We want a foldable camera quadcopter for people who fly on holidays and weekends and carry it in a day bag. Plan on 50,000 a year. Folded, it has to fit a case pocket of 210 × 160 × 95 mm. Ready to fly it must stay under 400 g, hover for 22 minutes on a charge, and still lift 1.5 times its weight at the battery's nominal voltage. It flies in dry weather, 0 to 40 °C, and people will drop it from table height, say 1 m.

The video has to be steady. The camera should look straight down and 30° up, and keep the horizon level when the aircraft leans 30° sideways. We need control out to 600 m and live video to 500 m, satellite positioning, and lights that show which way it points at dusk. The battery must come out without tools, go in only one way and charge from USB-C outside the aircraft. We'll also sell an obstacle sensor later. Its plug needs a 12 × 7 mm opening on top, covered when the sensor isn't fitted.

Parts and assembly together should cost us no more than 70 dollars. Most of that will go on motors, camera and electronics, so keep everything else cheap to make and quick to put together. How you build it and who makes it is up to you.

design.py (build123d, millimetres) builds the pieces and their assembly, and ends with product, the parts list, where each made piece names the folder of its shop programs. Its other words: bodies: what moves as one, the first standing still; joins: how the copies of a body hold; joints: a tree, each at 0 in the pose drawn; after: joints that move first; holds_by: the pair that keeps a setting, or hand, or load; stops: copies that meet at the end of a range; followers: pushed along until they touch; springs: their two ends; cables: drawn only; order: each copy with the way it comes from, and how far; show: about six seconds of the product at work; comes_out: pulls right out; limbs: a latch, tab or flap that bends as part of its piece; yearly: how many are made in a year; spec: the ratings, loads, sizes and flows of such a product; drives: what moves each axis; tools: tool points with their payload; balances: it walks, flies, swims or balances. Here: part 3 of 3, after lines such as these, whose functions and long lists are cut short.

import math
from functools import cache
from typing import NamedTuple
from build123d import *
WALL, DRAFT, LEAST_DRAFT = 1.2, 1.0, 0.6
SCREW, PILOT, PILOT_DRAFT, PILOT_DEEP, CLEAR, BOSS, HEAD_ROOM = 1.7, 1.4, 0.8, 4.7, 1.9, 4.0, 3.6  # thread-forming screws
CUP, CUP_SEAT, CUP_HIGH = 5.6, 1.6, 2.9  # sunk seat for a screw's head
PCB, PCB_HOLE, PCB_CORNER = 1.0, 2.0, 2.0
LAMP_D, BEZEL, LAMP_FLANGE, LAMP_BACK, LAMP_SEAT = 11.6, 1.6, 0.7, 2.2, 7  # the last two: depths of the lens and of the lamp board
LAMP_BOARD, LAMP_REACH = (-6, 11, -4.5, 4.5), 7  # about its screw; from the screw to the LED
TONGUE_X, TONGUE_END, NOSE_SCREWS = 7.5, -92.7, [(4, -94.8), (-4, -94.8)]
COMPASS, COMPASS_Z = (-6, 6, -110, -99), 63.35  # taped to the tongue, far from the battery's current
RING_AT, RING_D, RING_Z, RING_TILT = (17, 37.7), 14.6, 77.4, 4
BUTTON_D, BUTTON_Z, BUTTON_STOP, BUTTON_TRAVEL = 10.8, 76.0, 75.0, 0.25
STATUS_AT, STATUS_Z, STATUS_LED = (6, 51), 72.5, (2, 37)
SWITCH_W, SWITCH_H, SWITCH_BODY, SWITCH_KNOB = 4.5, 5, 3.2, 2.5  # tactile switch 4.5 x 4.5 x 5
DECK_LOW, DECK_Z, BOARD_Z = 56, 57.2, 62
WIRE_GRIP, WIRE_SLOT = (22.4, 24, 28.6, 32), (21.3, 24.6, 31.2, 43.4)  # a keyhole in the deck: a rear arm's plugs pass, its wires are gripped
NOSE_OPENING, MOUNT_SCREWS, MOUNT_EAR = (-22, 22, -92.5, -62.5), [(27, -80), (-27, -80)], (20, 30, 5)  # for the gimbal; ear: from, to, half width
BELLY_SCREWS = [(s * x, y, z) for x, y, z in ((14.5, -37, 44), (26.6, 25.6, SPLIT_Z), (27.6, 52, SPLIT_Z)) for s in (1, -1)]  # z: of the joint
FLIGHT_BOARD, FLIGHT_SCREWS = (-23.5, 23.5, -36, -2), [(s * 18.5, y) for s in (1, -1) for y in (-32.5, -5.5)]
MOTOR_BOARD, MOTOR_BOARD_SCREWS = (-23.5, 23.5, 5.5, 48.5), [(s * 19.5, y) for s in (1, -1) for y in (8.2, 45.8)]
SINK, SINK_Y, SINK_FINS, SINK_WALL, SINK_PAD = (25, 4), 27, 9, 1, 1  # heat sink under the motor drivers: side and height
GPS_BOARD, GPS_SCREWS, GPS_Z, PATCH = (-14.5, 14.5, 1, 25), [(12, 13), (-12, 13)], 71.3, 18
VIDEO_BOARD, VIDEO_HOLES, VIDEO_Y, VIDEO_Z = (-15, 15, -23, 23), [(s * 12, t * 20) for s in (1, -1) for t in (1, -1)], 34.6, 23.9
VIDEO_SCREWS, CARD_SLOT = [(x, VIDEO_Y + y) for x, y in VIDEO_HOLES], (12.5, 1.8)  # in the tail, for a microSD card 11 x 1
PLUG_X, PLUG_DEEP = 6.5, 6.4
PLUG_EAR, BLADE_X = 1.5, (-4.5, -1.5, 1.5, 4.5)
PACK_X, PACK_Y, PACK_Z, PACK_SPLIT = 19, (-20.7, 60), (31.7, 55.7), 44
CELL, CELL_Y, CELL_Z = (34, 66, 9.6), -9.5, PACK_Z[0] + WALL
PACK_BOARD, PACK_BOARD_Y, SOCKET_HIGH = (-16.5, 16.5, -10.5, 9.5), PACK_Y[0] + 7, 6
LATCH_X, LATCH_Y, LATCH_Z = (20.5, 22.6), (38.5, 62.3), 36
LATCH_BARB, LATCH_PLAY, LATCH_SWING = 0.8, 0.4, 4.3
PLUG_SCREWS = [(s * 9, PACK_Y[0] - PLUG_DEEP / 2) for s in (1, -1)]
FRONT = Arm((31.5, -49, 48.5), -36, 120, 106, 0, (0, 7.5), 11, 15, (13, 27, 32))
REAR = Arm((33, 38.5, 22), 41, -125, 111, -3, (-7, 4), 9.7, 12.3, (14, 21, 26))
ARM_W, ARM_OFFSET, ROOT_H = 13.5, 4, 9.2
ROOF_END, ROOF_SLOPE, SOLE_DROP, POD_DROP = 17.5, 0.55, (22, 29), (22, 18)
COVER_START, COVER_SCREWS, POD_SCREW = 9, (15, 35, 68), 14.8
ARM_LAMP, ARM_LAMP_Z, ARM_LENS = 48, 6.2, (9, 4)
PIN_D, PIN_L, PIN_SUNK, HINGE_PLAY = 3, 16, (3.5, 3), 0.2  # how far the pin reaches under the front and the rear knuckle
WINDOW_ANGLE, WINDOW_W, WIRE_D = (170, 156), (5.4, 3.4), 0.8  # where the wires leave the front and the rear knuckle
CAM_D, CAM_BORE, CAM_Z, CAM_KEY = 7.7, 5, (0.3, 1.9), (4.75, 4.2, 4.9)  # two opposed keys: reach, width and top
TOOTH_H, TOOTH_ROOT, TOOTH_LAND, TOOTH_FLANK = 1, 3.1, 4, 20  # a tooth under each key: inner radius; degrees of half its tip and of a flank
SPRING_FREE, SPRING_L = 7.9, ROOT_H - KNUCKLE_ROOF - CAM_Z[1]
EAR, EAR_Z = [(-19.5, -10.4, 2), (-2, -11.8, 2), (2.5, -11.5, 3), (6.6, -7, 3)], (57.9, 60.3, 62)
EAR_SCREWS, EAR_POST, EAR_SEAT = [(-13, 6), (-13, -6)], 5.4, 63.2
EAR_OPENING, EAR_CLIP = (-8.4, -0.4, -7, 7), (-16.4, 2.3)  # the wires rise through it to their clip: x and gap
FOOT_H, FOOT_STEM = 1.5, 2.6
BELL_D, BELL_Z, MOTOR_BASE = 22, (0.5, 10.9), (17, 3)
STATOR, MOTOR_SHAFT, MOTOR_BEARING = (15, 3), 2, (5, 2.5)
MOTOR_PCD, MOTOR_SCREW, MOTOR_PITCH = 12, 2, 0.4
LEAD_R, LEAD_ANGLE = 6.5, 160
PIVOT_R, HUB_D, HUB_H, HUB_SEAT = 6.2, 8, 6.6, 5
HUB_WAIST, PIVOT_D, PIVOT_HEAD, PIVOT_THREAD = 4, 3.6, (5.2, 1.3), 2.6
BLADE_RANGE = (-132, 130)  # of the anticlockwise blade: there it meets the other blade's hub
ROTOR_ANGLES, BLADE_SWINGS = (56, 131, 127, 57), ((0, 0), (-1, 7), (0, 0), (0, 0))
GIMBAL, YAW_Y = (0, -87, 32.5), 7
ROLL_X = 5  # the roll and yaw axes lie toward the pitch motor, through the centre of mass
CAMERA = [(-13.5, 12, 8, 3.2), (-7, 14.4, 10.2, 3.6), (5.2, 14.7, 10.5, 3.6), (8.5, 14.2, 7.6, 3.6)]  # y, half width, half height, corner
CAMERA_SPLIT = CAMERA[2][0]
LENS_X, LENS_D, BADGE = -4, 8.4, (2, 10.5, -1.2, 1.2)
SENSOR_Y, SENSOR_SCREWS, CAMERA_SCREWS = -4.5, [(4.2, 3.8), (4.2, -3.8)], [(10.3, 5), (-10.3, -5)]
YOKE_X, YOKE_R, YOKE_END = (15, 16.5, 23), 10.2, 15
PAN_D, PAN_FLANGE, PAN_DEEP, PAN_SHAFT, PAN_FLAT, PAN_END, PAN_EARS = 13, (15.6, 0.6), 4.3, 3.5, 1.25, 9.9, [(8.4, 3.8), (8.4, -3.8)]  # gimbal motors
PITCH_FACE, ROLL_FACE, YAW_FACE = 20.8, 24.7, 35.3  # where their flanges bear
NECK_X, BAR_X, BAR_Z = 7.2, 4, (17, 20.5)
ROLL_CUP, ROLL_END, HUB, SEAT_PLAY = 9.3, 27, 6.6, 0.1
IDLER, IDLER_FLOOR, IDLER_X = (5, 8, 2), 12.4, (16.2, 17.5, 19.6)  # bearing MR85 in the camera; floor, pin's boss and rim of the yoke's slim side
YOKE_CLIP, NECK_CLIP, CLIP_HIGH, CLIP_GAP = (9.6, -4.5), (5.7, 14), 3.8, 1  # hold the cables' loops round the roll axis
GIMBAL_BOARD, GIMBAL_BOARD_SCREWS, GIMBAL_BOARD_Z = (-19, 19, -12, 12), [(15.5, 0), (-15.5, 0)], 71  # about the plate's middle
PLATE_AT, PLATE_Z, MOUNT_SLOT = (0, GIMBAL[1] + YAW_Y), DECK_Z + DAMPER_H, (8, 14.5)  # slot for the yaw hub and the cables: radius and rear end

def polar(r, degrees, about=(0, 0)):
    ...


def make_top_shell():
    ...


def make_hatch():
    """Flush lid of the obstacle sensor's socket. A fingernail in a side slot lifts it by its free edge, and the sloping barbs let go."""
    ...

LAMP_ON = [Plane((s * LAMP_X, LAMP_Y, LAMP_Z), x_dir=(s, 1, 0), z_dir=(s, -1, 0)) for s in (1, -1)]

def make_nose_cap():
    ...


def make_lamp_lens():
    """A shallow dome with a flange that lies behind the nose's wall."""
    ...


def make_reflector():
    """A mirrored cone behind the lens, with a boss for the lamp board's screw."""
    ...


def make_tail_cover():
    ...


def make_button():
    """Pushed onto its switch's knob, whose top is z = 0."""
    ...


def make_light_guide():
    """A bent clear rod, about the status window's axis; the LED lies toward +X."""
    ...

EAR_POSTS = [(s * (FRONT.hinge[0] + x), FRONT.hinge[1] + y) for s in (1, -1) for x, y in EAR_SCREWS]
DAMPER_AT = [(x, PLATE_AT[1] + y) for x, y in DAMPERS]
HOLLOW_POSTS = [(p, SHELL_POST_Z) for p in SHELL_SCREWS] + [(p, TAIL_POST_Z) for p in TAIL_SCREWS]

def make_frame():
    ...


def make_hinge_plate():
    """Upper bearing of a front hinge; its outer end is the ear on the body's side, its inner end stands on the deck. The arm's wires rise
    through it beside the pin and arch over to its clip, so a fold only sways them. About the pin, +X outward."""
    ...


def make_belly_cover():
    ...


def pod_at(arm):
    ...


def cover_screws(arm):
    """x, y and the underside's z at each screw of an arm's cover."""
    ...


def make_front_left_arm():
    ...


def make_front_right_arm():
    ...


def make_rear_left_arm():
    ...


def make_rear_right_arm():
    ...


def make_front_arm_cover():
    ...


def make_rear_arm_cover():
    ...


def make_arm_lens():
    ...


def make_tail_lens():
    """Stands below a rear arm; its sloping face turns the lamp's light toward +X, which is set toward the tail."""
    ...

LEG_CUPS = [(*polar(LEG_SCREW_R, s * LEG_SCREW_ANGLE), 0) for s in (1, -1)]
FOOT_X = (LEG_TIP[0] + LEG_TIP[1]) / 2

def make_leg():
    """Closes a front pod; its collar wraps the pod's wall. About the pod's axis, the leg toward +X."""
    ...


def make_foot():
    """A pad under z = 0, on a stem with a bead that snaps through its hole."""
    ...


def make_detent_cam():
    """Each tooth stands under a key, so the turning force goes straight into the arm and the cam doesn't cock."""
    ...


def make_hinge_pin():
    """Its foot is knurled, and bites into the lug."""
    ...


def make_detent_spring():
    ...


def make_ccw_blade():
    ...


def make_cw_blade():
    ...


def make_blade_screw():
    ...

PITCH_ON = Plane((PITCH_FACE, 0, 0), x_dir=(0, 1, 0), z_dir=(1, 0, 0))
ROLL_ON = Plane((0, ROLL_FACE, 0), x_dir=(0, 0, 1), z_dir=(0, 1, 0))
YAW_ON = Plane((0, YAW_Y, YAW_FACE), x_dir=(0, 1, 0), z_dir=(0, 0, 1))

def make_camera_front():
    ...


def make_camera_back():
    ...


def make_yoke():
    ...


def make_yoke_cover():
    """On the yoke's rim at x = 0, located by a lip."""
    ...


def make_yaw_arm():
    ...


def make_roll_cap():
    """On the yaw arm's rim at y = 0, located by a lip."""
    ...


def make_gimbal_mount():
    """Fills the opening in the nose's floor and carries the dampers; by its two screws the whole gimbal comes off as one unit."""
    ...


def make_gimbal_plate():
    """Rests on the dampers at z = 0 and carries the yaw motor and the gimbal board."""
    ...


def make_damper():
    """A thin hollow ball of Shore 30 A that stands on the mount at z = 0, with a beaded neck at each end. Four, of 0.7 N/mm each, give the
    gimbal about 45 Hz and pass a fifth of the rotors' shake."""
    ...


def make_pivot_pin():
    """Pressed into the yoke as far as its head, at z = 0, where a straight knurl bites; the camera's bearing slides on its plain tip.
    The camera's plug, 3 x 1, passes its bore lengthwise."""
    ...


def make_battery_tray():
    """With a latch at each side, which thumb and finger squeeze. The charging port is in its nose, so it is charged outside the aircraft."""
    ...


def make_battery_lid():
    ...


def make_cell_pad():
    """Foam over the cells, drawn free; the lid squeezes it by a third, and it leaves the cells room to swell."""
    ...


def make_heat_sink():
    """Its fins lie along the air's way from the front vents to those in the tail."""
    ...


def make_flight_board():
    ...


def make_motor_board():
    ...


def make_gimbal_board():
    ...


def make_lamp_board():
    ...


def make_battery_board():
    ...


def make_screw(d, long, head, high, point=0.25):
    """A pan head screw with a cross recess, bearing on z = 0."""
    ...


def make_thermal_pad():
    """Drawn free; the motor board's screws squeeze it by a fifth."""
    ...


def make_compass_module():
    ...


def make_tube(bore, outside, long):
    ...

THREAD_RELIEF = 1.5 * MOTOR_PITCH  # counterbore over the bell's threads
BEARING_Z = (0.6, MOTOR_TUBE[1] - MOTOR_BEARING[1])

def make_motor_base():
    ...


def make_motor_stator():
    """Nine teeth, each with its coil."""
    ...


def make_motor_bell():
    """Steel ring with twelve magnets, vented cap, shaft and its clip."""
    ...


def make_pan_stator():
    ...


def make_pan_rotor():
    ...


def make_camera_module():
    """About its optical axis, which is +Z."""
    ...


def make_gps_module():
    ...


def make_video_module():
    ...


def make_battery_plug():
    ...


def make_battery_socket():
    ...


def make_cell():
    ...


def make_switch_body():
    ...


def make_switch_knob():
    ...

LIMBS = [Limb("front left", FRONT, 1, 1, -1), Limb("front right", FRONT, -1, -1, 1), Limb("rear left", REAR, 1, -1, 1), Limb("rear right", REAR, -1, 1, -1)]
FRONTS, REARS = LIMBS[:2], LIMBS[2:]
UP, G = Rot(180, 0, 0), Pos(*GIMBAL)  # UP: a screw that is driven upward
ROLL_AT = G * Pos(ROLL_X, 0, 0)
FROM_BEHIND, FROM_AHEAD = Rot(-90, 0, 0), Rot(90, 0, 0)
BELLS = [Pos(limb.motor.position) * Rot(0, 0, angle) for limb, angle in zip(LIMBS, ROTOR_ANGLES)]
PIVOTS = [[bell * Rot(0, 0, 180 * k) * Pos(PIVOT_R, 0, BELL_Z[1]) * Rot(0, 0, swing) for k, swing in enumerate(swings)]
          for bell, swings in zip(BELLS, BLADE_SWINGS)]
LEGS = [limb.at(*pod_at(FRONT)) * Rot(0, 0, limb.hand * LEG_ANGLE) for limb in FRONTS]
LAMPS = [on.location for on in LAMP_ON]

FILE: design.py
LAMP_BOARDS = [limb.at(ARM_LAMP, -ARM_OFFSET, limb.arm.sole + ARM_LAMP_Z) * UP
               for limb in LIMBS] + [lamp * Pos(-LAMP_REACH, 0, -LAMP_SEAT - PCB) for lamp in LAMPS]
PANS = [ROLL_AT * YAW_ON.location, ROLL_AT * ROLL_ON.location, G * PITCH_ON.location]
IDLER_AT = G * Pos(-IDLER_FLOOR, 0, 0) * Rot(0, -90, 0)
SWITCHES = [Pos(s * RING_AT[0], RING_AT[1], BOARD_Z + PCB) for s in (1, -1)]

if __name__ == "__main__":
    screw, short_screw = make_screw(SCREW, 5, 3.2, 1.4, 1.35), make_screw(SCREW, 4, 3.2, 1.4, 1.35)
    motor_screw, motor_bearing, shaft_screw = make_screw(MOTOR_SCREW, 4, 4, 1.6), make_tube(MOTOR_SHAFT, *MOTOR_BEARING), make_screw(1.6, 4, 3.2, 1.3)
    base, stator, bell, pan_stator, pan_rotor = make_motor_base(), make_motor_stator(), make_motor_bell(), make_pan_stator(), make_pan_rotor()
    lamp_board, cell, switch, knob, cw, ccw = make_lamp_board(), make_cell(), make_switch_body(), make_switch_knob(), make_cw_blade(), make_ccw_blade()
    assembly = Compound(children=[
        Pos() * make_frame(),  # Frame-1
        Pos() * make_top_shell(),  # Top shell-1
        Pos() * make_nose_cap(),  # Nose cap-1
        Pos() * make_tail_cover(),  # Tail cover-1
        Pos() * make_hatch(),  # Hatch-1
        Pos() * make_belly_cover(),  # Belly cover-1
        *[place * Pos(0, 0, SWITCH_H) * make_button() for place in SWITCHES],  # Button
        Plane((*STATUS_AT, 0), x_dir=Vector(STATUS_LED) - Vector(STATUS_AT), z_dir=(0, 0, 1)).location * make_light_guide(),  # Light guide-1
        *[place * make_lamp_lens() for place in LAMPS],  # Headlamp lens
        *[place * make_reflector() for place in LAMPS],  # Reflector
        *[Pos(*p, z - WALL) * UP * screw for p, z in HOLLOW_POSTS],  # Shell screw
        *[Pos(*p, BOARD_Z + WALL) * screw for p in NOSE_SCREWS],  # Nose screw
        *[Pos(x, y, z - WALL) * UP * screw for x, y, z in BELLY_SCREWS],  # Belly screw
        # hinges and arms
        *[Pos(s * FRONT.hinge[0], FRONT.hinge[1]) * Rot(0, 0, 90 - 90 * s) * make_hinge_plate() for s in (1, -1)],  # Hinge plate
        *[Pos(*p, EAR_SEAT) * screw for p in EAR_POSTS],  # Hinge screw
        *[limb.at(z=-PIN_SUNK[limb.arm is REAR]) * make_hinge_pin() for limb in LIMBS],  # Hinge pin
        *[limb.at() * make_detent_cam() for limb in LIMBS],  # Detent cam
        *[limb.at(z=CAM_Z[1]) * make_detent_spring() for limb in LIMBS],  # Detent spring
        LIMBS[0].at() * make_front_left_arm(),  # Front left arm-1
        LIMBS[1].at() * make_front_right_arm(),  # Front right arm-1
        LIMBS[2].at() * make_rear_left_arm(),  # Rear left arm-1
        LIMBS[3].at() * make_rear_right_arm(),  # Rear right arm-1
        *[limb.at(y=-ARM_OFFSET) * make_front_arm_cover() for limb in FRONTS],  # Front arm cover
        *[limb.at(y=-ARM_OFFSET) * make_rear_arm_cover() for limb in REARS],  # Rear arm cover
        *[limb.at(x, y, z + CUP_SEAT) * UP * screw for limb in LIMBS for x, y, z in cover_screws(limb.arm)],  # Arm screw
        *[limb.at(ARM_LAMP + LAMP_REACH, -ARM_OFFSET, limb.arm.sole) * make_arm_lens() for limb in FRONTS],  # Arm lens
        *[limb.at(ARM_LAMP + LAMP_REACH, -ARM_OFFSET, limb.arm.sole) * Rot(0, 0, -45 * limb.hand) * make_tail_lens() for limb in REARS],  # Tail lens
        *[place * lamp_board for place in LAMP_BOARDS],  # Lamp board
        *[place * Pos(0, 0, PCB) * screw for place in LAMP_BOARDS[:4]],  # Arm lamp screw
        *[place * UP * screw for place in LAMP_BOARDS[4:]],  # Headlamp screw
        *[place * make_leg() for place in LEGS],  # Leg
        *[place * Pos(x, y, CUP_SEAT) * UP * screw for place in LEGS for x, y, _ in LEG_CUPS],  # Leg screw
        *[place * Pos(FOOT_X, 0, FOOT_H - FRONT.hinge[2]) * make_foot() for place in LEGS],  # Foot
        *[limb.at(*pod_at(REAR), REAR.pod[0]) * make_foot() for limb in REARS],  # Foot
        # motors and propellers
        *[limb.motor * base for limb in LIMBS],  # Motor base
        *[limb.motor * stator for limb in LIMBS],  # Motor stator
        *[limb.motor * Pos(0, 0, z) * motor_bearing for limb in LIMBS for z in BEARING_Z],  # Motor bearing
        *[place * bell for place in BELLS],  # Motor bell
        *[limb.motor * Pos(*polar(MOTOR_PCD / 2, a), -WALL) * UP * motor_screw for limb in LIMBS for a in (0, 120, 240)],  # Motor screw
        *[place * cw for limb, places in zip(LIMBS, PIVOTS) if limb.spin < 0 for place in places],  # CW blade
        *[place * ccw for limb, places in zip(LIMBS, PIVOTS) if limb.spin > 0 for place in places],  # CCW blade
        *[place * make_blade_screw() for places in PIVOTS for place in places],  # Blade screw
        # gimbal
        Pos() * make_gimbal_mount(),  # Gimbal mount-1
        *[Pos(*p, DECK_LOW - WALL) * UP * screw for p in MOUNT_SCREWS],  # Mount screw
        *[Pos(*p, DECK_Z) * make_damper() for p in DAMPER_AT],  # Damper
        Pos(*PLATE_AT, PLATE_Z) * make_gimbal_plate(),  # Gimbal plate-1
        Pos(*PLATE_AT, GIMBAL_BOARD_Z) * make_gimbal_board(),  # Gimbal board-1
        *[Pos(*PLATE_AT) * Pos(*p, GIMBAL_BOARD_Z + PCB) * screw for p in GIMBAL_BOARD_SCREWS],  # Gimbal board screw
        *[place * pan_stator for place in PANS],  # Gimbal stator
        *[place * pan_rotor for place in PANS],  # Gimbal rotor

        *[place * Pos(*p, PAN_FLANGE[1]) * short_screw for place in PANS for p in PAN_EARS],  # Gimbal motor screw
        ROLL_AT * make_yaw_arm(),  # Yaw arm-1
        ROLL_AT * Pos(0, YAW_Y, BAR_Z[0]) * UP * make_screw(1.6, 12, 3.2, 1.3),  # Yaw screw-1
        ROLL_AT * Pos(0, ROLL_END, 0) * make_roll_cap(),  # Roll cap-1
        G * make_yoke(),  # Yoke-1
        PANS[1] * Pos(0, 0, -PAN_END - WALL) * UP * shaft_screw,  # Roll screw-1
        PANS[2] * Pos(0, 0, -PAN_END - WALL) * UP * shaft_screw,  # Pitch screw-1
        *[G * Rot(0, turn, 0) * Pos(x, 0, 0) * make_yoke_cover() for turn, x in ((0, YOKE_X[2]), (180, IDLER_X[2]))],  # Yoke cover
        IDLER_AT * make_tube(IDLER[0] + 1.5, IDLER[1], IDLER[2]),  # Pitch bearing outer ring-1
        IDLER_AT * make_tube(IDLER[0], IDLER[0] + 1.4, IDLER[2]),  # Pitch bearing inner ring-1
        IDLER_AT * Pos(0, 0, IDLER_X[1] - IDLER_FLOOR) * make_pivot_pin(),  # Pivot pin-1
        G * make_camera_front(),  # Camera front-1
        G * make_camera_back(),  # Camera back-1
        G * Pos(LENS_X, SENSOR_Y, 0) * FROM_AHEAD * make_camera_module(),  # Camera module-1
        G * Pos(LENS_X, CAMERA[0][0] + 0.5, 0) * FROM_AHEAD * make_tube(0, LENS_D, 0.7),  # Camera window-1
        *[G * Pos(x, SENSOR_Y + PCB, z) * FROM_BEHIND * screw for x, z in SENSOR_SCREWS],  # Sensor screw
        *[G * Pos(x, CAMERA_SPLIT + WALL, z) * FROM_BEHIND * screw for x, z in CAMERA_SCREWS],  # Camera screw
        # boards and modules
        Pos(0, 0, BOARD_Z) * make_flight_board(),  # Flight board-1
        Pos(0, 0, BOARD_Z) * make_motor_board(),  # Motor board-1
        Pos(0, SINK_Y, DECK_Z) * make_heat_sink(),  # Heat sink-1
        Pos(0, SINK_Y, DECK_Z + SINK[1]) * make_thermal_pad(),  # Thermal pad-1
        Pos(0, 0, COMPASS_Z) * make_compass_module(),  # Compass module-1
        *[Pos(*p, BOARD_Z + PCB) * screw for p in FLIGHT_SCREWS + MOTOR_BOARD_SCREWS],  # Board screw
        *[place * switch for place in SWITCHES],  # Switch body
        *[place * knob for place in SWITCHES],  # Switch knob
        Pos(0, 0, GPS_Z) * make_gps_module(),  # GPS module-1
        *[Pos(*p, GPS_Z) * UP * screw for p in GPS_SCREWS],  # GPS screw
        Pos(0, VIDEO_Y, VIDEO_Z) * make_video_module(),  # Video module-1
        *[Pos(*p, VIDEO_Z + PCB) * screw for p in VIDEO_SCREWS],  # Video screw
        Pos() * make_battery_plug(),  # Battery plug-1
        *[Pos(*p, DECK_Z + PLUG_EAR) * screw for p in PLUG_SCREWS],  # Plug screw
        # battery
        Pos() * make_battery_tray(),  # Battery tray-1
        Pos() * make_battery_lid(),  # Battery lid-1
        *[Pos(0, CELL_Y, CELL_Z + k * CELL[2]) * cell for k in (0, 1)],  # Cell
        Pos(0, CELL_Y + CELL[1] / 2, CELL_Z + 2 * CELL[2]) * make_cell_pad(),  # Cell pad-1
        Pos(0, PACK_BOARD_Y + PCB, PACK_SPLIT) * FROM_AHEAD * make_battery_board(),  # Battery board-1
        Pos() * make_battery_socket(),  # Battery socket-1
    ])


# ---------------------------------------------------------------- wiring

# Sockets: x, y and turn. Unturned, pin 1 lies toward -x, and a side-entry socket opens toward -y. Every lead joins pin 1 to pin 1.
MOTOR_SOCKETS = [(s * 7.2, y, turn) for y, turn in ((10.3, 0), (43.7, 180)) for s in (1, -1)]  # Molex Pico-Lock, 2 mm, 6.5 A
LAMP_SOCKETS = [(s * x, y, s * 90) for x, y in ((20.4, -27), (18.2, 30.1)) for s in (1, -1)]  # upright in front, side entry behind; these and all others JST SH
SOCKETS = dict(motor=(-1, 27, 0), link=(-1, -5.2, 0), gps=(-14.5, -15.5, 90), video=(8.2, -32.8, 180), gimbal=(0.2, -32.8, 180), nose=(-9.9, -32.8, 180),
               sensor=(0, -13.5, 90), aerial=(16, -21, 90))  # upright
GIMBAL_SOCKETS = dict(yaw=(-11.1, 8.3, 180), roll=(0, 8.3, 180), pitch=(11.1, 8.3, 180), feed=(15.3, -7.2, 90), gyro=(-15.3, -7.2, -90))  # side entry
LINK = ["FEED", "FEED", "GND", "GND", "SPEED2", "SPEED4", "FAULT", "POWER_KEY", "SPEED3", "SPEED1", "KEY", "LAMP_RETURN"]
POLES = dict(zip(BLADE_X, ("PLUS", "PLUS", "GND", "GND")))  # of the battery's blades, by their x
SUPPLY_PADS = dict(PLUS=(17, 17), GND=(16.8, 12.6))  # on the motor board
CELL_PADS = [(-13, 5), (-13.2, -1.2), (13.4, -2)]  # on the battery board: plus, minus and the cells' joint
LAMP_LEADS = [(-4.3, 1.5), (-4.3, -1.5)]
TOP, PLUG_TALL, PLUG_LONG = BOARD_Z + PCB, 6.3, 4.6  # where the wires leave an upright and a side-entry plug
RED, YELLOW, DARK, WHITE, FLEX = "red plastic", "yellow plastic", "black plastic", "white plastic", "#c8781e plastic"


def cable(d, finish, *runs):
    """runs: (body, points); it passes each point halfway between the directions of the stretches before and after it."""
    stops = [(body, Vector(p.position if isinstance(p, Location) else p)) for body, points in runs for p in points]
    ways = [(b[1] - p[1]).normalized() + (p[1] - a[1]).normalized() for a, p, b in zip(stops, stops[1:], stops[2:])]
    ways = [stops[1][1] - stops[0][1], *ways, stops[-1][1] - stops[-2][1]]
    return {"d": d, "finish": finish, "through": [[body, [round(v, 2) for v in p], [round(v, 3) for v in way.normalized()]]
                                                  for (body, p), way in zip(stops, ways)]}


def contact(socket, k, count, z, pitch=1.0, out=0.0):
    """The place of a socket's pin k + 1, or so far out of its mouth."""
    x, y, turn = socket
    return (*polar(pitch * (k - (count - 1) / 2), turn, polar(out, turn - 90, (x, y))), z)


def upright(socket, k, count):
    """The last points of a core that comes down into an upright plug."""
    return [contact(socket, k, count, TOP + z) for z in (PLUG_TALL, PLUG_TALL / 2)]


def sideways(socket, k, count, z=TOP + 1.5):
    return [contact(socket, k, count, z, out=out) for out in (PLUG_LONG, 0)]


def through_hinge(limb, lane):
    """A wire's runs round the spring's pocket and out by the window, then through a free arch to its clip (front) or up the hull to its slot (rear).
    Lane 0 is the top one."""
    s, (hx, hy, hz), z = limb.side, limb.arm.hinge, 6.3 - 0.9 * lane
    inside = [(*p, z) for p in ((12, 0.4), (7.4, 0.2), polar(5.65, 14), polar(5.6, 45), polar(5.55, 80))]
    if limb.arm is FRONT:
        angle, y, up = WINDOW_ANGLE[0] + 8.3 * (lane - 2.5), hy + 0.76 * (lane % 3 - 1), WIRE_D * (lane // 3)
        inside += [(*polar(5.6, angle - 42), z), (*polar(5.7, angle - 12), z + 0.3 * (ROOT_H - z)), (*polar(5.8, angle), ROOT_H + 0.3)]
        outside = [(26.6 + up, y + 1, 64), (24.4 + up, y, 68.6 + up), (20.6, y, 68.2 + up), (18.6 - up, y, 64.2 + up), (hx + EAR_CLIP[0], y, EAR_Z[2] + 0.6 + up),
                   (11.4 - up, y + 1.2, 62.4 + up), (10.3 - up, y + 7, 61)]
    else:
        k = lane - (lane > 3)
        x, y = WIRE_GRIP[0] + WIRE_D * (k % 2 + 0.5), WIRE_GRIP[2] + 0.7 + WIRE_D * (k // 2)
        inside += [(*p, z) for p in (polar(5.55, 120), polar(6.2, WINDOW_ANGLE[1] - 7), polar(8.4, WINDOW_ANGLE[1]))]
        outside = [(26.2, 31, hz + z), (23.6, 33.4, hz + z + 0.5), (x, y + 5, hz + z + 4), (x, y + 3, 39), (x, y, DECK_LOW - 2), (x, y, DECK_Z + 0.3)]
    return [limb.at(*p) for p in inside], [(s * x, y, z) for x, y, z in outside]


def along_beam(limb, k):
    arm = limb.arm
    return [limb.at(x, y, z) for x, y, z in ((arm.length - 11, -0.6, arm.pod[1] - 2 - 0.85 * k), (arm.length - 21, 0.2, arm.pod[1] - 2 - 0.85 * k),
                                             (ARM_LAMP + 17, 0.2, arm.sole + 10 - 0.85 * k), (ARM_LAMP - 8, 0.2, arm.sole + 10 - 0.85 * k),
                                             (SOLE_DROP[1], 0.2, 7 - 0.85 * k))]


def phase_wire(n, k):
    """26 AWG. All four plugs are wired alike; their contacts are threaded through the pod and then latched into the housing."""
    limb, s, z = LIMBS[n], LIMBS[n].side, 60.6 - WIRE_D * k
    lead, top = polar(0.46, 120 * k + 60, polar(LEAD_R, LEAD_ANGLE, pod_at(limb.arm))), limb.arm.pod[1]
    inside, outside = through_hinge(limb, k)
    way = [(13, -34, z), (13.4, -14, z)] if limb.arm is FRONT else [(21.4, 31.6, z), (17, 33.5, z), (14.2, 38, z), (14, 47, z), (12.4, 52, 59.6)]
    rise = ((15, 60.6), (10.6, 61.6)) if limb.arm is FRONT else ((11, 60.4), (11.6, 62.6))
    plug = [contact(MOTOR_SOCKETS[n], k, 4, high, 2, out) for out, high in (*rise, (8.2, TOP + 1), (5.8, TOP + 1), (0, TOP + 1))]
    return cable(WIRE_D, (RED, YELLOW, DARK)[k],
                 (f"{limb.name} arm", [limb.at(*lead, top + 3.3), limb.at(*lead, top - 0.6), *along_beam(limb, k), *inside]),
                 ("frame", [*outside, *[(s * x, y, z) for x, y, z in way], *plug]))


def lamp_wire(n, k):
    limb, socket, s = LIMBS[n], LAMP_SOCKETS[n], LIMBS[n].side
    pad, (inside, outside) = LAMP_BOARDS[n] * Pos(*LAMP_LEADS[k], PCB), through_hinge(limb, 4 + k)
    end = ([(s * 11.5, -37.5 + k, 65), (s * 15.5, -32 + k, 71), (s * 18.8, -28.5 + k, 71.6), *upright(socket, k, 2)] if limb.arm is FRONT else
           [*[contact(socket, k, 2, z, out=6) for z in (61, TOP + 0.3)], *sideways(socket, k, 2)])
    return cable(WIRE_D, (RED, DARK)[k],
                 (f"{limb.name} arm", [pad, pad * Pos(-1.5, 0, 1.2), limb.at(COVER_SCREWS[1], 0.2, limb.arm.sole + 4.4 - 0.8 * k),
                                       limb.at(SOLE_DROP[0], 0.4, 2.7 - 0.9 * k), *inside]),
                 ("frame", [*outside, *end]))


def from_nose(side, k):
    """Core k of the nose's lead: past the damped plate, clear of it, to its plug."""
    z, (x, y, _) = 65.5 + 0.7 * (k % 6), contact(SOCKETS["nose"], k, 8, 0)
    return [*[(side * u, v, z) for u, v in ((14, -96.5), (21, -94.8), (23.2, -88), (23.2, -74), (20.5, -63), (11, -59.5))], (x + 4, -49, 68.5), (x, y - 4.5, 70),
            (x, y - 1.8, 71.4), *upright(SOCKETS["nose"], k, 8)]


def headlamp_wire(n, k):
    pad = LAMP_BOARDS[4 + n] * Pos(*LAMP_LEADS[k])
    return cable(0.6, (RED, DARK)[k], ("frame", [pad, pad * Pos(0, 0, -2.5), *from_nose(1 - 2 * n, 6 * n + k)]))


def compass_wire(k):
    pad = (-4.5, COMPASS[3] - 5.5 + 1.3 * k, COMPASS_Z + PCB)
    return cable(0.6, (RED, DARK, WHITE, WHITE)[k], ("frame", [pad, (-7, pad[1] + 1, 66.5 + 0.7 * k), *from_nose(-1, 2 + k)]))


def to_video(x):
    """Along the belly, under the battery, to the video module's sockets."""
    return [(x, y, VIDEO_Z + PCB + 1.5) for y in (-30, VIDEO_Y + VIDEO_BOARD[2] + 0.5)]


def leg_aerial(n):
    """The stripped end of this coaxial cable is the aerial: it hangs free in the leg."""
    limb, s, leg = LIMBS[n], LIMBS[n].side, LEGS[n]
    inside, outside = through_hinge(limb, 3)
    return cable(WIRE_D, "grey plastic", (f"{limb.name} arm", [leg * Pos(FOOT_X, 0, -38), leg * Pos(FOOT_X, 0, 1), leg * Pos(3.4, 0, 5.3), leg * Pos(-3.5, 0, 3.6),
                                                               limb.at(FRONT.length - 8, -1.2, 3.3), *along_beam(limb, 3), *inside]),
                 ("frame", [*outside, (s * 8.4, -38.6, 58.6), (s * 7.7, -36.8, 55), (s * 7.6, -36.5, 32), *to_video(s * 5)]))


def in_gimbal(*points, about=G):
    return [about * Pos(*p) for p in points]


def gimbal_plug(name, k=0, count=1):
    x, y, turn = GIMBAL_SOCKETS[name]
    return sideways((x, PLATE_AT[1] + y, turn), k, count, GIMBAL_BOARD_Z + PCB + 1.5)


def under_plate(x):
    """Up through the mount's slot, x from the yaw axis, and aft under the damped plate."""
    return in_gimbal((x, 15, 25), (x, 18, 27.6), about=ROLL_AT)


def behind_plate(name):
    x = GIMBAL_SOCKETS[name][0]
    return [((x + ROLL_X) / 2, -64.8, 62), (x, -63.6, 68), (x, -64.4, 72.2), *gimbal_plug(name)]


def round_roll(side, y):
    """From a clip of the yoke under the roll hub to the yaw arm's clip on the other side: a loose half turn, 38 long, of which 40 degrees of roll need 33."""
    (x0, z0), (x1, z1) = YOKE_CLIP, NECK_CLIP
    loop = [(x0, z0), (2, -7), (-5, -5), (-7.4, 2), (-x1 - 0.4, 9), (-x1, z1), (-x1, BAR_Z[1] - 0.5)]
    points = in_gimbal(*[(side * x, y, z) for x, z in loop], about=ROLL_AT)
    return points[:2], points[2:]


def camera_lead(d, finish, z, y, end):
    """A branch of the camera's lead: it twists inside the camera and the pin, and bends at radius 3 where it lies still in the yoke."""
    yoke, arm = round_roll(-1, y)
    inside = [(-3, SENSOR_Y + PCB), (-6.5, -1.4), (-10, -1)]
    out = [(-16, -1.2, z), (-18.2, -0.3, z), (-19, 1.9, z), (-18.8, 5, z - 0.5), (-18.2, 11, z - 1.5), (-18, 14.6, z - 1.5), (-14.6, y, -3.4)]
    return cable(d, finish, ("camera", in_gimbal(*[(u, v, z) for u, v in inside])), ("yoke", [*in_gimbal(*out), *yoke]), ("yaw arm", arm), ("frame", end))


def lead(colours, start, way, end):
    """Loose cores between two plugs, side by side along their way. start and end give core k's last points at each plug."""
    middle = (len(colours) - 1) / 2
    return [cable(0.6, colour, ("frame", [*start(k)[::-1], *[Vector(p) + Vector(across) * (k - middle) for p, across in way], *end(k)]))
            for k, colour in enumerate(colours)]


def four(name, pins=4):
    return lambda k: upright(SOCKETS[name], k, pins)


def supply_lead(pole, finish):
    """18 AWG, from the middle of the blades that are this pole to its pad."""
    x, (u, v) = sum(at for at, name in POLES.items() if name == pole) / 2, SUPPLY_PADS[pole]
    y, lane = PACK_Y[0] - PLUG_DEEP / 2, 12.8 + 0.4 * x
    return cable(2.2, finish, ("frame", [(x, y, DECK_Z + PLUG_EAR), (x, y + 5, 60.4), (lane - 5, -10, 58.5), (lane, 0, 58.4), (lane + 0.4, v - 5, 59.4), (u, v, BOARD_Z - 1.1)]))


FOUR, FLAT_X, FLAT_Z = (RED, DARK, WHITE, WHITE), (-0.7, 0, 0), (0, 0, 0.7)
PITCH_LOOP = round_roll(1, 15.9)

# Rails. PLUS: 2S pack, 7.4 V, 7 A in hover and 22 A at most, through the pack's 25 A fuse, its protection switch and two blades a pole to the motor board.
# The pack is charged by its own USB-C port and balancing charger; the cells' joint doesn't leave it.
# BAT: PLUS behind the motor board's power switch Q1, which comes on softly. The right button works its latch: a press switches on, and a press
# of two seconds cuts the drives and all else, whatever the controller does. The left button goes to the controller.
# Rotor motors, 5.3 A each at most: BAT, motor board U1 to U4, three phase wires and a plug each. Each driver's DIR pin is strapped by its rotor's spin.
# FEED: BAT through a 2 A fuse and the twelve-core link to the flight board. 3V3: the flight board's regulator, 0.5 A.
# Gimbal motors, 0.3 A each: FEED, gimbal board U3 to U5, one flat cable each with the phases and Hall signals. The gimbal feed also brings a serial line.
# Camera: its micro-coax bundle goes to the video module, and its inertial sensor's four cores to the gimbal board. Each is drawn as one cable
# GPS: 3V3, four-core lead, long enough to lay the top shell aside. Compass: 3V3, four cores of the nose's lead. Video module: FEED, 0.3 A, aerials in the legs.
# The GPS and the camera's inertial sensor have plugs of five pins, the last one empty, so that they aren't swapped with the four-pin plugs that carry FEED.
# Lamps, 15 mA each, red in the rear arms and white elsewhere: through a 0.2 A resettable fuse on each board, switched by Q1 of the flight board. Obstacle sensor's socket: through one of 0.35 A.
CABLES = [
    *[phase_wire(n, k) for n in range(4) for k in range(3)], *[lamp_wire(n, k) for n in range(4) for k in range(2)],
    *[headlamp_wire(n, k) for n in range(2) for k in range(2)], *[compass_wire(k) for k in range(4)], *[leg_aerial(n) for n in range(2)],
    supply_lead("PLUS", RED), supply_lead("GND", DARK),
    *lead([{"FEED": RED, "GND": DARK}.get(net, WHITE) for net in LINK], lambda k: upright(SOCKETS["motor"], k, len(LINK)),
          [((SOCKETS["link"][0], y, z), (1, 0, 0)) for y, z in ((25.3, 70.9), (23.6, 69.2), (21, 67.3), (1.5, 67.3), (-1.4, 69.2), (-3.3, 71))],
          lambda k: upright(SOCKETS["link"], k, len(LINK))),
    *lead(FOUR, lambda k: [(k - 2, GPS_BOARD[2] + y, GPS_Z - 1.4) for y in (-1.2, 0.5)],
          [(p, FLAT_Z) for p in ((3, -3.5, 72.8), (10, -8, 73), (13, -17, 73), (8, -25, 73), (-5, -27, 73), (-12, -22, 73), (-14.2, -17.5, 72.6))], four("gps", 5)),
    *lead(FOUR, four("video"), [(p, FLAT_X) for p in ((8, -34.8, 71.3), (6.6, -38.2, 68.5), (5.5, -39.3, 62), (5.5, -39.3, 56), (4.5, -39, 34))],
          lambda k: to_video(3 - 0.7 * k)),
    *lead(FOUR, four("gimbal"), [(p, FLAT_Z) for p in ((0.6, -35.5, 72.4), (6, -50, 73.5), (20.5, -63.5, 73.5), (23.2, -74, 73.5), (23.2, -83.5, 73.5))],
          lambda k: gimbal_plug("feed", k, 4)),
    cable(0.8, "grey plastic", ("frame", [(*SOCKETS["aerial"][:2], TOP + 1.2), (19, -21, 65), (21.5, -16, 67), (22.4, -4, 67), (22.4, 10, 67.5)])),
    cable(0.4, FLEX, ("frame", [PANS[0] * Pos(0, PAN_FLANGE[0] / 2, 0.3), (-8.5, -78, 68.6), (-11, -70, 68.8), *behind_plate("yaw")[1:]])),
    cable(0.4, FLEX, ("yaw arm", in_gimbal((0, ROLL_FACE + 0.6, 7), (0, 25.8, 14), (0, 25.3, 20.6), (0, 21, 22), (0, 15.5, 22.4), about=ROLL_AT)),
          ("frame", [*under_plate(0), *behind_plate("roll")])),
    cable(0.4, FLEX, ("yoke", [*in_gimbal((PITCH_FACE + 0.6, 7, -1), (21.4, 12, -1.5), (20.6, 15.6, -1.5), (17.5, 16.4, -3.4)), *PITCH_LOOP[0]]),
          ("yaw arm", PITCH_LOOP[1]), ("frame", [*under_plate(-4.5), *behind_plate("pitch")])),
    camera_lead(1.0, DARK, -0.4, 18.1, [*under_plate(5), (ROLL_X + 3, -62, 59), (2, -52, 59), (-4.5, -43, 59), (-5.5, -39.7, 58), (-5.5, -39.3, 55), (-4.5, -39, 34),
                                        *to_video(-2)]),
    camera_lead(0.6, WHITE, 0.5, 17.2, [*under_plate(3.8), (-2, -64, 61), (-17, -64, 66), (-23, -72, 72), (-23.2, -83.5, 73.5), *gimbal_plug("gyro")]),
    *[cable(0.8, "nickel", ("battery", [(x, CELL_Y, CELL_Z + (k + 0.5) * CELL[2]), (x, CELL_Y - 1.5, CELL_Z + (k + 0.5) * CELL[2]),
                                        (x, PACK_BOARD_Y + PCB, PACK_SPLIT + z)]))
      for k, (x, z) in zip((1, 0, 1, 0), CELL_PADS + CELL_PADS[-1:])],
]


# ---------------------------------------------------------------- the product

def copies(name, *numbers):
    return [f"{name}-{n}" for n in numbers or (1,)]


def share(name, n, each):
    """The copies of a piece that belong to the nth of several units."""
    return copies(name, *range(n * each + 1, (n + 1) * each + 1))


def xyz(place):
    return [round(v, 3) for v in place.position]


def made(name, material, finish, **more):
    return {name: {"folder": name.lower().replace(" ", "_"), "material": material, "finish": finish, **more}}


def tapped(d, pitch, start, end):
    return {"male": False, "d": d, "pitch": pitch, "from": list(start), "to": list(end)}


def put(names, way=None, travel=20):
    return {"put": names, "from": list(way), "travel": travel} if way else {"put": names}


def hinge(name, on, moves, place, axis, span=None, **more):
    return {"name": name, "type": "hinge", "on": on, "moves": moves, "at": xyz(place), "axis": list(axis), **({"range": sorted(span)} if span else {}), **more}


X, Y, Z = (1, 0, 0), (0, 1, 0), (0, 0, 1)
BACK_X, BACK_Y, BACK_Z = (-1, 0, 0), (0, -1, 0), (0, 0, -1)
GREY, BLACK = "#4d5159 plastic", "#222224 plastic"
MOTOR, PAN = "brushless outrunner motor 1503, 2300 KV, 0.48 ohm, 7.4 V, 5.3 A", "brushless gimbal motor 1002 with Hall sensors, 7.4 V, 0.3 A"
SWITCH, CONTACTS = "surface-mount push switch 4.5 x 4.5, 5 high, 12 V 50 mA", "battery blade connector, 4 blades at 3 mm, 15 A each"
ARM = [f"{limb.name.capitalize()} arm-1" for limb in LIMBS]
COVER = copies("Front arm cover", 1, 2) + copies("Rear arm cover", 1, 2)
LENS = copies("Arm lens", 1, 2) + copies("Tail lens", 1, 2)
BLADES = [copies("CW blade", 1, 2), copies("CCW blade", 1, 2), copies("CCW blade", 3, 4), copies("CW blade", 3, 4)]
LUG = ["Frame-1"] * 2 + ["Belly cover-1"] * 2
PACK = [*copies("Battery tray"), *copies("Battery lid"), *copies("Cell", 1, 2), *copies("Cell pad"), *copies("Battery board"), *copies("Battery socket")]


def fixed_motor(n):
    return [f"Motor base-{n + 1}", f"Motor stator-{n + 1}", *share("Motor bearing", n, 2)]


def leg_parts(n):
    return [f"Leg-{n + 1}", *share("Leg screw", n, 2)] if LIMBS[n].arm is FRONT else []


def blade_range(n, k):
    return [LIMBS[n].spin * end - BLADE_SWINGS[n][k] for end in BLADE_RANGE]


def stowed(n):
    """A rotor turned across its arm, with both blades laid back toward the hinge."""
    limb = LIMBS[n]
    turn = (limb.angle + 90 - ROTOR_ANGLES[n] + 180) % 360 - 180
    return {f"{limb.name} rotor": turn, **{f"{limb.name} blade {k + 1}": way * 90 + 10 * limb.hand - BLADE_SWINGS[n][k] for k, way in enumerate((1, -1))}}


def folded(n):
    return {f"{LIMBS[n].name} fold": LIMBS[n].side * LIMBS[n].arm.fold}


def arm_steps(n):
    limb, k = LIMBS[n], n + 1
    leg = [put([f"Leg-{k}"], BACK_Z), put(share("Leg screw", n, 2), BACK_Z, 55)] if limb.arm is FRONT else []
    return {"group": f"{limb.name} arm", "steps": [
        put([ARM[n]]), put([*fixed_motor(n), f"Motor bell-{k}"], Z), put(share("Motor screw", n, 3), BACK_Z), put([f"Lamp board-{k}"], BACK_Z),
        put([f"Arm lamp screw-{k}"], BACK_Z),
        {"group": f"{limb.name} cover", "steps": [put([COVER[n]]), put([LENS[n]], Z, 8)]}, put([f"@{limb.name} cover"], BACK_Z),
        put(share("Arm screw", n, 4), BACK_Z),
        *leg, put([f"Foot-{k}"], BACK_Z, 8)]}


def hinge_steps(n):
    """Cam, spring and arm are stacked on the upright pin. The cam's teeth clock it in the lug, and its keys are 3 deep in the arm before the spring is touched."""
    return [put([f"Hinge pin-{n + 1}"], Z), put([f"Detent cam-{n + 1}"], Z), put([f"Detent spring-{n + 1}"], Z), arm_steps(n), put([f"@{LIMBS[n].name} arm"], Z, 70)]


def lamp_steps(n):
    inward, k = [round(-v, 4) for v in LAMP_ON[n].z_dir], n + 1
    path = [[3 * v for v in inward], [0, 30, 0]]
    return [*[{"put": [name], "path": path} for name in (f"Headlamp lens-{k}", f"Reflector-{k}", f"Lamp board-{k + 4}")],
            put([f"Headlamp screw-{k}"], inward, 22)]


def pan_steps(k, way):
    return [put([f"Gimbal stator-{k}", f"Gimbal rotor-{k}"], way), put(share("Gimbal motor screw", k - 1, 2), way, 12)]


ROTORS = [f"{limb.name} rotor" for limb in LIMBS]


def spun(turns):
    return {name: limb.spin * 360 * turns for name, limb in zip(ROTORS, LIMBS)}


product = {
    "name": "Folding camera quadcopter",
    "yearly": 50000,
    "pieces": {
        **made("Frame", "PC-ABS", GREY), **made("Top shell", "ASA", GREY), **made("Nose cap", "ASA", GREY), **made("Tail cover", "ASA", GREY),
        **made("Hatch", "ASA", GREY), **made("Belly cover", "PC-ABS", GREY), **made("Button", "ASA", GREY),
        **made("Light guide", "PC", "clear"), **made("Heat sink", "aluminium 6063-T6", "aluminium"),
        **made("Headlamp lens", "PC", "clear"), **made("Reflector", "ABS", "chrome"), **made("Hinge plate", "PA6-GF30", GREY),
        **made("Hinge pin", "cold-heading steel C10C", "nickel"),
        **made("Detent cam", "acetal (POM)", "white plastic"), **made("Detent spring", "stainless steel 304", "stainless steel"),
        **{key: entry for arm in ARM for key, entry in made(arm[:-2], "PA6-GF30", GREY).items()},
        **made("Front arm cover", "PC-ABS", GREY), **made("Rear arm cover", "PC-ABS", GREY), **made("Arm lens", "PC", "clear"), **made("Tail lens", "PC", "clear"),
        **made("Leg", "PA6-GF30", GREY), **made("Foot", "silicone", "black rubber"),
        **made("CW blade", "PA6-GF30", BLACK), **made("CCW blade", "PA6-GF30", BLACK),
        **made("Blade screw", "bolt steel 23MnB4", "blackened steel",
               threads=[{"male": True, "d": MOTOR_SCREW, "pitch": MOTOR_PITCH, "from": [0, 0, -MOTOR_PITCH], "to": [0, 0, -PIVOT_THREAD]}]),
        **made("Damper", "silicone", "black rubber"), **made("Gimbal plate", "PC-ABS", BLACK), **made("Yaw arm", "PC-ABS", BLACK),
        **made("Gimbal mount", "PC-ABS", BLACK), **made("Roll cap", "PC-ABS", BLACK),
        **made("Yoke", "PC-ABS", BLACK), **made("Yoke cover", "PC-ABS", BLACK), **made("Pivot pin", "brass C360", "brass"),
        **made("Camera front", "PC-ABS", BLACK), **made("Camera back", "PC-ABS", BLACK),
        **made("Battery tray", "PC-ABS V0", GREY), **made("Battery lid", "PC-ABS V0", GREY), **made("Cell pad", "foam", "black foam"),
        **{key: entry for name in ("Flight", "Motor", "Gimbal", "Lamp", "Battery")
           for key, entry in made(f"{name} board", "FR4", "white" if name == "Lamp" else "green").items()},
        **{f"{name} screw": {"bought": "TAPPING 1.7x5"}
           for name in ("Shell", "Nose", "Belly", "Hinge", "Arm", "Arm lamp", "Headlamp", "Leg", "Gimbal board", "Sensor", "Camera", "Board", "GPS",
                        "Video", "Plug", "Mount")},
        "Gimbal motor screw": {"bought": "TAPPING 1.7x4"},
        # Motor and blade screws go in with thread locker; the gimbal's three clamp PC-ABS, and have a dry nylon patch. The joins leave both out
        "Motor screw": {"bought": "ISO7045 M2x4"}, "Yaw screw": {"bought": "ISO7045 M1.6x12"},
        "Roll screw": {"bought": "ISO7045 M1.6x4"}, "Pitch screw": {"bought": "ISO7045 M1.6x4"},
        "Thermal pad": {"bought": "self-adhesive silicone thermal pad 25 x 25 x 1, 3 W/mK", "material": "silicone", "finish": "grey rubber", "grams": 1.4},
        "Compass module": {"bought": "three-axis compass module, I2C, 3.3 V 1 mA", "material": "FR4", "finish": "green plastic", "grams": 0.3},
        **{f"Pitch bearing {name} ring": {"bought": "ball bearing MR85, 5 x 8 x 2", "material": "bearing steel", "finish": "steel", "grams": 0.2}
           for name in ("outer", "inner")},
        "Motor base": {"bought": MOTOR, "material": "aluminium 6061", "finish": "black anodised", "grams": 1.2,
                       "threads": [tapped(MOTOR_SCREW, MOTOR_PITCH, (*polar(MOTOR_PCD / 2, a), 0), (*polar(MOTOR_PCD / 2, a), MOTOR_BASE[1]))
                                   for a in (0, 120, 240)]},
        "Motor stator": {"bought": MOTOR, "material": "copper on silicon steel", "finish": "copper", "grams": 3.4},
        "Motor bearing": {"bought": MOTOR, "material": "bearing steel", "finish": "steel", "grams": 0.2},
        "Motor bell": {"bought": MOTOR, "material": "aluminium and steel", "finish": "aluminium", "grams": 6,
                       "threads": [tapped(MOTOR_SCREW, MOTOR_PITCH, (s * PIVOT_R, 0, BELL_Z[1] - THREAD_RELIEF), (s * PIVOT_R, 0, BELL_Z[1] - PIVOT_THREAD))
                                   for s in (1, -1)]},
        "Gimbal stator": {"bought": PAN, "material": "copper on silicon steel", "finish": "black anodised", "grams": 2},
        "Gimbal rotor": {"bought": PAN, "material": "steel", "finish": "steel", "grams": 2.3,
                         "threads": [tapped(1.6, 0.35, (0, 0, -PAN_END), (0, 0, 4.5 - PAN_END))]},
        "Camera module": {"bought": "camera module 1080p with M7 lens and inertial sensor, 3.3 V 0.5 W", "material": "FR4 and glass", "finish": "black plastic",
                          "grams": 2.5},
        "Camera window": {"bought": "cover glass 8.4 x 0.7", "material": "glass", "finish": "clear", "grams": 0.1},
        "GPS module": {"bought": "GPS and GLONASS module with 18 mm patch antenna, 3.3 V 0.15 W", "material": "FR4 and ceramic",
                       "finish": "#c9a98c plastic", "grams": 9},
        "Video module": {"bought": "5 GHz Wi-Fi video module with card slot and heat sink, 7.4 V 2 W", "material": "FR4 and aluminium",
                         "finish": "aluminium", "grams": 11},
        "Switch body": {"bought": SWITCH, "material": "pa6", "finish": "black plastic", "grams": 0.25},
        "Switch knob": {"bought": SWITCH, "material": "pom", "finish": "grey plastic", "grams": 0.03},
        "Battery plug": {"bought": f"{CONTACTS}, plug", "material": "pa6 and brass", "finish": "black plastic", "grams": 2},
        "Battery socket": {"bought": f"{CONTACTS}, socket", "material": "pa6 and brass", "finish": "black plastic", "grams": 1},
        "Cell": {"bought": "lithium polymer pouch cell 963466, 3.7 V, 2200 mAh, 15 C", "material": "cell in aluminium foil",
                 "finish": "aluminium", "grams": 42},
    },
    "bodies": {
        "frame": ["Frame-1"],
        **{f"{limb.name} arm": [ARM[n], COVER[n], *share("Arm screw", n, 4), *fixed_motor(n), *share("Motor screw", n, 3), *leg_parts(n),
                                LENS[n], *[f"{name}-{n + 1}" for name in ("Lamp board", "Arm lamp screw", "Foot", "Detent spring")]]
           for n, limb in enumerate(LIMBS)},
        **{f"{limb.name} cam": [f"Detent cam-{n + 1}"] for n, limb in enumerate(LIMBS)},
        **{f"{limb.name} rotor": [f"Motor bell-{n + 1}", *share("Blade screw", n, 2)] for n, limb in enumerate(LIMBS)},
        **{f"{limb.name} blade {k + 1}": [BLADES[n][k]] for n, limb in enumerate(LIMBS) for k in (0, 1)},
        "yaw arm": ["Gimbal rotor-1", "Yaw arm-1", "Yaw screw-1", "Gimbal stator-2", *share("Gimbal motor screw", 1, 2), "Roll cap-1"],
        "yoke": ["Gimbal rotor-2", "Yoke-1", "Roll screw-1", "Gimbal stator-3", *share("Gimbal motor screw", 2, 2), *copies("Yoke cover", 1, 2),
                 "Pivot pin-1", "Pitch bearing inner ring-1"],
        "camera": ["Gimbal rotor-3", "Camera front-1", "Camera back-1", "Camera module-1", "Camera window-1", *copies("Sensor screw", 1, 2),
                   *copies("Camera screw", 1, 2),
                   "Pitch screw-1", "Pitch bearing outer ring-1"],
        "battery": PACK,
        **{f"button {k}": [f"Button-{k}", f"Switch knob-{k}"] for k in (1, 2)},
    },
    "joins": [
        ["Hatch-1", "Top shell-1", "snap"], ["Light guide-1", "Tail cover-1", "glue"], *[[f"Button-{k}", f"Switch knob-{k}", "press"] for k in (1, 2)],
        ["Compass module-1", "Nose cap-1", "glue"], ["Thermal pad-1", "Heat sink-1", "glue"],  # double-sided tape, and the pad's own adhesive
        *[[f"Hinge pin-{n + 1}", LUG[n], "press"] for n in range(4)], *[[LENS[n], COVER[n], "glue"] for n in range(4)],
        *[[f"Foot-{n + 1}", host, "snap"] for n, host in enumerate(copies("Leg", 1, 2) + COVER[2:])],
        *[[damper, host, "snap"] for damper in copies("Damper", 1, 2, 3, 4) for host in ("Gimbal mount-1", "Gimbal plate-1")],
        *[[host, f"Headlamp lens-{k}", "glue"] for k in (1, 2) for host in (f"Reflector-{k}", "Nose cap-1")],
        *[[f"Switch body-{k}", "Motor board-1", "solder"] for k in (1, 2)],
        ["Roll cap-1", "Yaw arm-1", "glue"], *[[cover, "Yoke-1", "glue"] for cover in copies("Yoke cover", 1, 2)],
        ["Camera window-1", "Camera front-1", "glue"],
        ["Pitch bearing outer ring-1", "Camera front-1", "glue"], ["Pivot pin-1", "Yoke-1", "press"],
        ["Battery lid-1", "Battery tray-1", "weld"],  # ultrasonic; the ridge that melts away is left out
        ["Cell-1", "Battery tray-1", "glue"], ["Cell-2", "Cell-1", "glue"], ["Cell pad-1", "Cell-2", "glue"],  # double-sided tape
        ["Battery socket-1", "Battery board-1", "solder"],
    ],
    "joints": [
        *[hinge(f"{limb.name} fold", "frame", f"{limb.name} arm", limb.at(), Z, (0, limb.side * limb.arm.fold),
                holds_by=[f"Detent cam-{n + 1}", LUG[n]], lifted=True,
                after={**stowed(n), **({**stowed(n + 2), **folded(n + 2)} if limb.arm is FRONT else {})}) for n, limb in enumerate(LIMBS)],
        *[{"name": f"{limb.name} detent", "type": "slide", "on": f"{limb.name} arm", "moves": f"{limb.name} cam", "at": xyz(limb.at()), "axis": list(Z),
           "range": [0, TOOTH_H]} for limb in LIMBS],
        *[hinge(f"{limb.name} rotor", f"{limb.name} arm", f"{limb.name} rotor", limb.motor, Z) for limb in LIMBS],
        *[hinge(f"{limb.name} blade {k + 1}", f"{limb.name} rotor", f"{limb.name} blade {k + 1}", PIVOTS[n][k], Z, blade_range(n, k))
          for n, limb in enumerate(LIMBS) for k in (0, 1)],
        # The gimbal's ranges are the controller's; each axis meets its stop beyond them. The camera looks up 30 degrees to stay level in fast flight
        hinge("yaw", "frame", "yaw arm", PANS[0], Z, (-25, 25)), hinge("roll", "yaw arm", "yoke", ROLL_AT, Y, (-35, 35)),
        hinge("pitch", "yoke", "camera", G, X, (-30, 90)),
        {"name": "battery", "type": "slide", "on": "frame", "moves": "battery", "at": [0, 0, PACK_SPLIT], "axis": list(Y), "range": [0, 86], "comes_out": True,
         "after": {"left latch": LATCH_SWING, "right latch": LATCH_SWING}},
        *[{"name": f"button {k + 1}", "type": "slide", "on": "frame", "moves": f"button {k + 1}", "at": xyz(place), "axis": list(BACK_Z),
           "range": [0, BUTTON_TRAVEL],
           "holds_by": [f"Switch knob-{k + 1}", f"Switch body-{k + 1}"]} for k, place in enumerate(SWITCHES)],
    ],
    "limbs": [{"name": f"{name} latch", "of": "Battery tray-1",
               "box": [[min(s * 20, s * 26), LATCH_Y[0] + 3, LATCH_Z - 1], [max(s * 20, s * 26), LATCH_Y[1] + 1, PACK_SPLIT + 1]],
               "at": [s * sum(LATCH_X) / 2, LATCH_Y[0] + 3, LATCH_Z], "axis": [0, 0, s], "range": [0, LATCH_SWING]}
              for name, s in (("left", 1), ("right", -1))],
    # A blade's range is given with the other blade straight; where both swing the same way they go further
    "stops": [{"joint": f"{limb.name} fold", "at": at, "between": [ARM[n], "Frame-1"]} for n, limb in enumerate(LIMBS)
              for at in (0, limb.side * limb.arm.fold)]
             + [{"joint": f"{limb.name} blade {k + 1}", "at": at, "between": BLADES[n]} for n, limb in enumerate(LIMBS) for k in (0, 1)
                for at in blade_range(n, k)],
    "followers": [{"joint": f"{limb.name} detent", "between": [f"Detent cam-{n + 1}", LUG[n]], "toward": -1} for n, limb in enumerate(LIMBS)],
    "springs": [{"copy": f"Detent spring-{n + 1}", "from": [f"{limb.name} cam", xyz(limb.at(z=CAM_Z[1]))],
                 "to": [f"{limb.name} arm", xyz(limb.at(z=CAM_Z[1] + SPRING_L))]} for n, limb in enumerate(LIMBS)],
    # 2300 KV is 4.15 mN m an ampere, through 0.74 ohm of winding, driver, leads and pack. A rotor hovers at 6500 rpm and 11 mN m on 4.8 V;
    # it lifts 1.9 N at 9100 rpm and 22 mN m on 7.9 V (a fresh pack), and 1.7 N at 8700 rpm on 7.4 V
    "drives": [*[{"joint": name, "by": [f"Motor stator-{n + 1}", f"Motor bell-{n + 1}"], "rated": 0.013, "peak": 0.022, "speed": 54600, "brake": False}
                 for n, name in enumerate(ROTORS)],
               *[{"joint": name, "by": [f"Gimbal stator-{n + 1}", f"Gimbal rotor-{n + 1}"], "rated": 0.003, "peak": 0.006, "speed": 120, "brake": False}
                 for n, name in enumerate(("yaw", "roll", "pitch"))]],
    "tools": [{"on": "Camera front-1", "at": xyz(G * Pos(LENS_X, CAMERA[0][0], 0)), "payload_kg": 0}],
    "balances": True,
    "cables": CABLES,
    "order": [
        put(["Frame-1"]), *hinge_steps(0), *hinge_steps(1), put(copies("Hinge plate", 1, 2), Z), put(copies("Hinge screw", 1, 2, 3, 4), Z),
        {"group": "nose", "steps": [put(["Nose cap-1"]), *lamp_steps(0), *lamp_steps(1), put(["Compass module-1"], Y, 25)]},
        put(["@nose"], BACK_Y, 30), put(copies("Nose screw", 1, 2), Z, 25),

        # The gimbal is built, wired and tried on the bench. The camera's lead is threaded through pin, yoke and bearing before the camera is shut
        {"group": "gimbal", "steps": [
            put(["Gimbal mount-1"]), put(copies("Damper", 1, 2, 3, 4), Z),
            {"group": "gimbal plate", "steps": [put(["Gimbal plate-1"]), *pan_steps(1, Z), put(["Gimbal board-1"], Z, 10),
                                                put(copies("Gimbal board screw", 1, 2), Z, 10)]}, put(["@gimbal plate"], Z, 25),
            {"group": "yaw arm", "steps": [put(["Yaw arm-1"]), *pan_steps(2, Y), put(["Roll cap-1"], Y, 8)]}, put(["@yaw arm"], BACK_Z, 45),
            put(["Yaw screw-1"], BACK_Z, 35), put(["Yoke-1"], BACK_Y, 60), put(["Roll screw-1"], BACK_Y, 50),
            {"group": "camera", "steps": [put(["Camera front-1"]), put(["Camera window-1"], BACK_Y, 5),
                                          put(["Pitch bearing outer ring-1", "Pitch bearing inner ring-1"], BACK_X, 8), put(["Camera module-1"], Y),
                                          put(copies("Sensor screw", 1, 2), Y), put(["Camera back-1"], Y, 10), put(copies("Camera screw", 1, 2), Y)]},
            put(["@camera"], BACK_Y, 45), *pan_steps(3, X), put(["Pitch screw-1"], BACK_X, 40), put(["Pivot pin-1"], BACK_X, 16),
            put(["Yoke cover-1"], X, 8), put(["Yoke cover-2"], BACK_X, 8)]},
        put(["@gimbal"], BACK_Z, 45), put(copies("Mount screw", 1, 2), BACK_Z, 45),
        # The video module's leads (camera, feed and the legs' aerials) are plugged in before the belly closes; the rear arms' plugs go up through the deck's keyholes
        {"group": "belly", "steps": [put(["Belly cover-1"]), put(["Video module-1"], Z), put(share("Video screw", 0, 4), Z), *hinge_steps(2), *hinge_steps(3)]},
        put(["@belly"], BACK_Z, 45), put(share("Belly screw", 0, 6), BACK_Z, 35),
        # The battery plug's two leads are soldered to the motor board on the bench, and both go in from above. The boards' leads are plugged in with the top off
        put(["Heat sink-1"], Z), put(["Thermal pad-1"], Z), put(["Battery plug-1"], Z, 30), put(copies("Plug screw", 1, 2), Z),
        {"group": "motor board", "steps": [put(["Motor board-1"]), *[put([f"Switch body-{k}", f"Switch knob-{k}"], Z, 8) for k in (1, 2)],
                                           put(copies("Button", 1, 2), Z, 8)]},
        put(["@motor board"], Z), put(["Flight board-1"], Z), put(share("Board screw", 0, 8), Z),
        {"group": "top", "steps": [put(["Top shell-1"]), put(["GPS module-1"], BACK_Z, 25), put(copies("GPS screw", 1, 2), BACK_Z, 25)]}, put(["@top"], Z, 30),
        {"group": "tail", "steps": [put(["Tail cover-1"]), put(["Light guide-1"], BACK_Z)]}, put(["@tail"], Z),
        put(share("Shell screw", 0, 6), BACK_Z, 65),
        put([blade for two in BLADES for blade in two], Z), put(share("Blade screw", 0, 8), Z), put(["Hatch-1"], Z, 12),
        {"group": "battery", "steps": [put(["Battery tray-1"]), put(["Cell-1"], Z), put(["Cell-2"], Z), put(["Cell pad-1"], Z, 8),
                                       {"group": "battery board", "steps": [put(["Battery board-1"]), put(["Battery socket-1"], BACK_Y, 8)]},
                                       put(["@battery board"], Z, 25), put(["Battery lid-1"], Z)]},
        put(["@battery"], Y, 90),
    ],
    "show": [
        {"move": {"button 2": BUTTON_TRAVEL}, "seconds": 0.2}, {"move": {"button 2": 0}, "seconds": 0.1}, {"light": True, "seconds": 0.2},
        {"move": spun(2), "seconds": 1, "steady": True},
        {"move": {**spun(5), "pitch": 90}, "seconds": 1, "steady": True},
        {"move": {**spun(8), "pitch": -25, "yaw": 25, "roll": -30}, "seconds": 1, "steady": True},
        {"move": {**spun(11), "pitch": 20, "yaw": -25, "roll": 30}, "seconds": 1, "steady": True},
        {"move": {**spun(13), "pitch": 0, "yaw": 0, "roll": 0}, "seconds": 0.8, "steady": True},
        {"move": {name: spun(13)[name] + stowed(n)[name] for n, name in enumerate(ROTORS)}, "seconds": 0.4},
        {"move": {name: angle for n in range(4) for name, angle in stowed(n).items() if name not in ROTORS}, "seconds": 0.6},
        {"move": {**folded(2), **folded(3)}, "seconds": 1}, {"move": {**folded(0), **folded(1)}, "seconds": 1},
    ],
    "spec": {"grams": 351, "volts": 7.4, "watts": 44, "run_hours": 0.37,
             "loads": [{"on": f"Motor base-{n + 1}", "newtons": 1.9, "way": list(Z), "at": xyz(limb.motor)} for n, limb in enumerate(LIMBS)]},
}
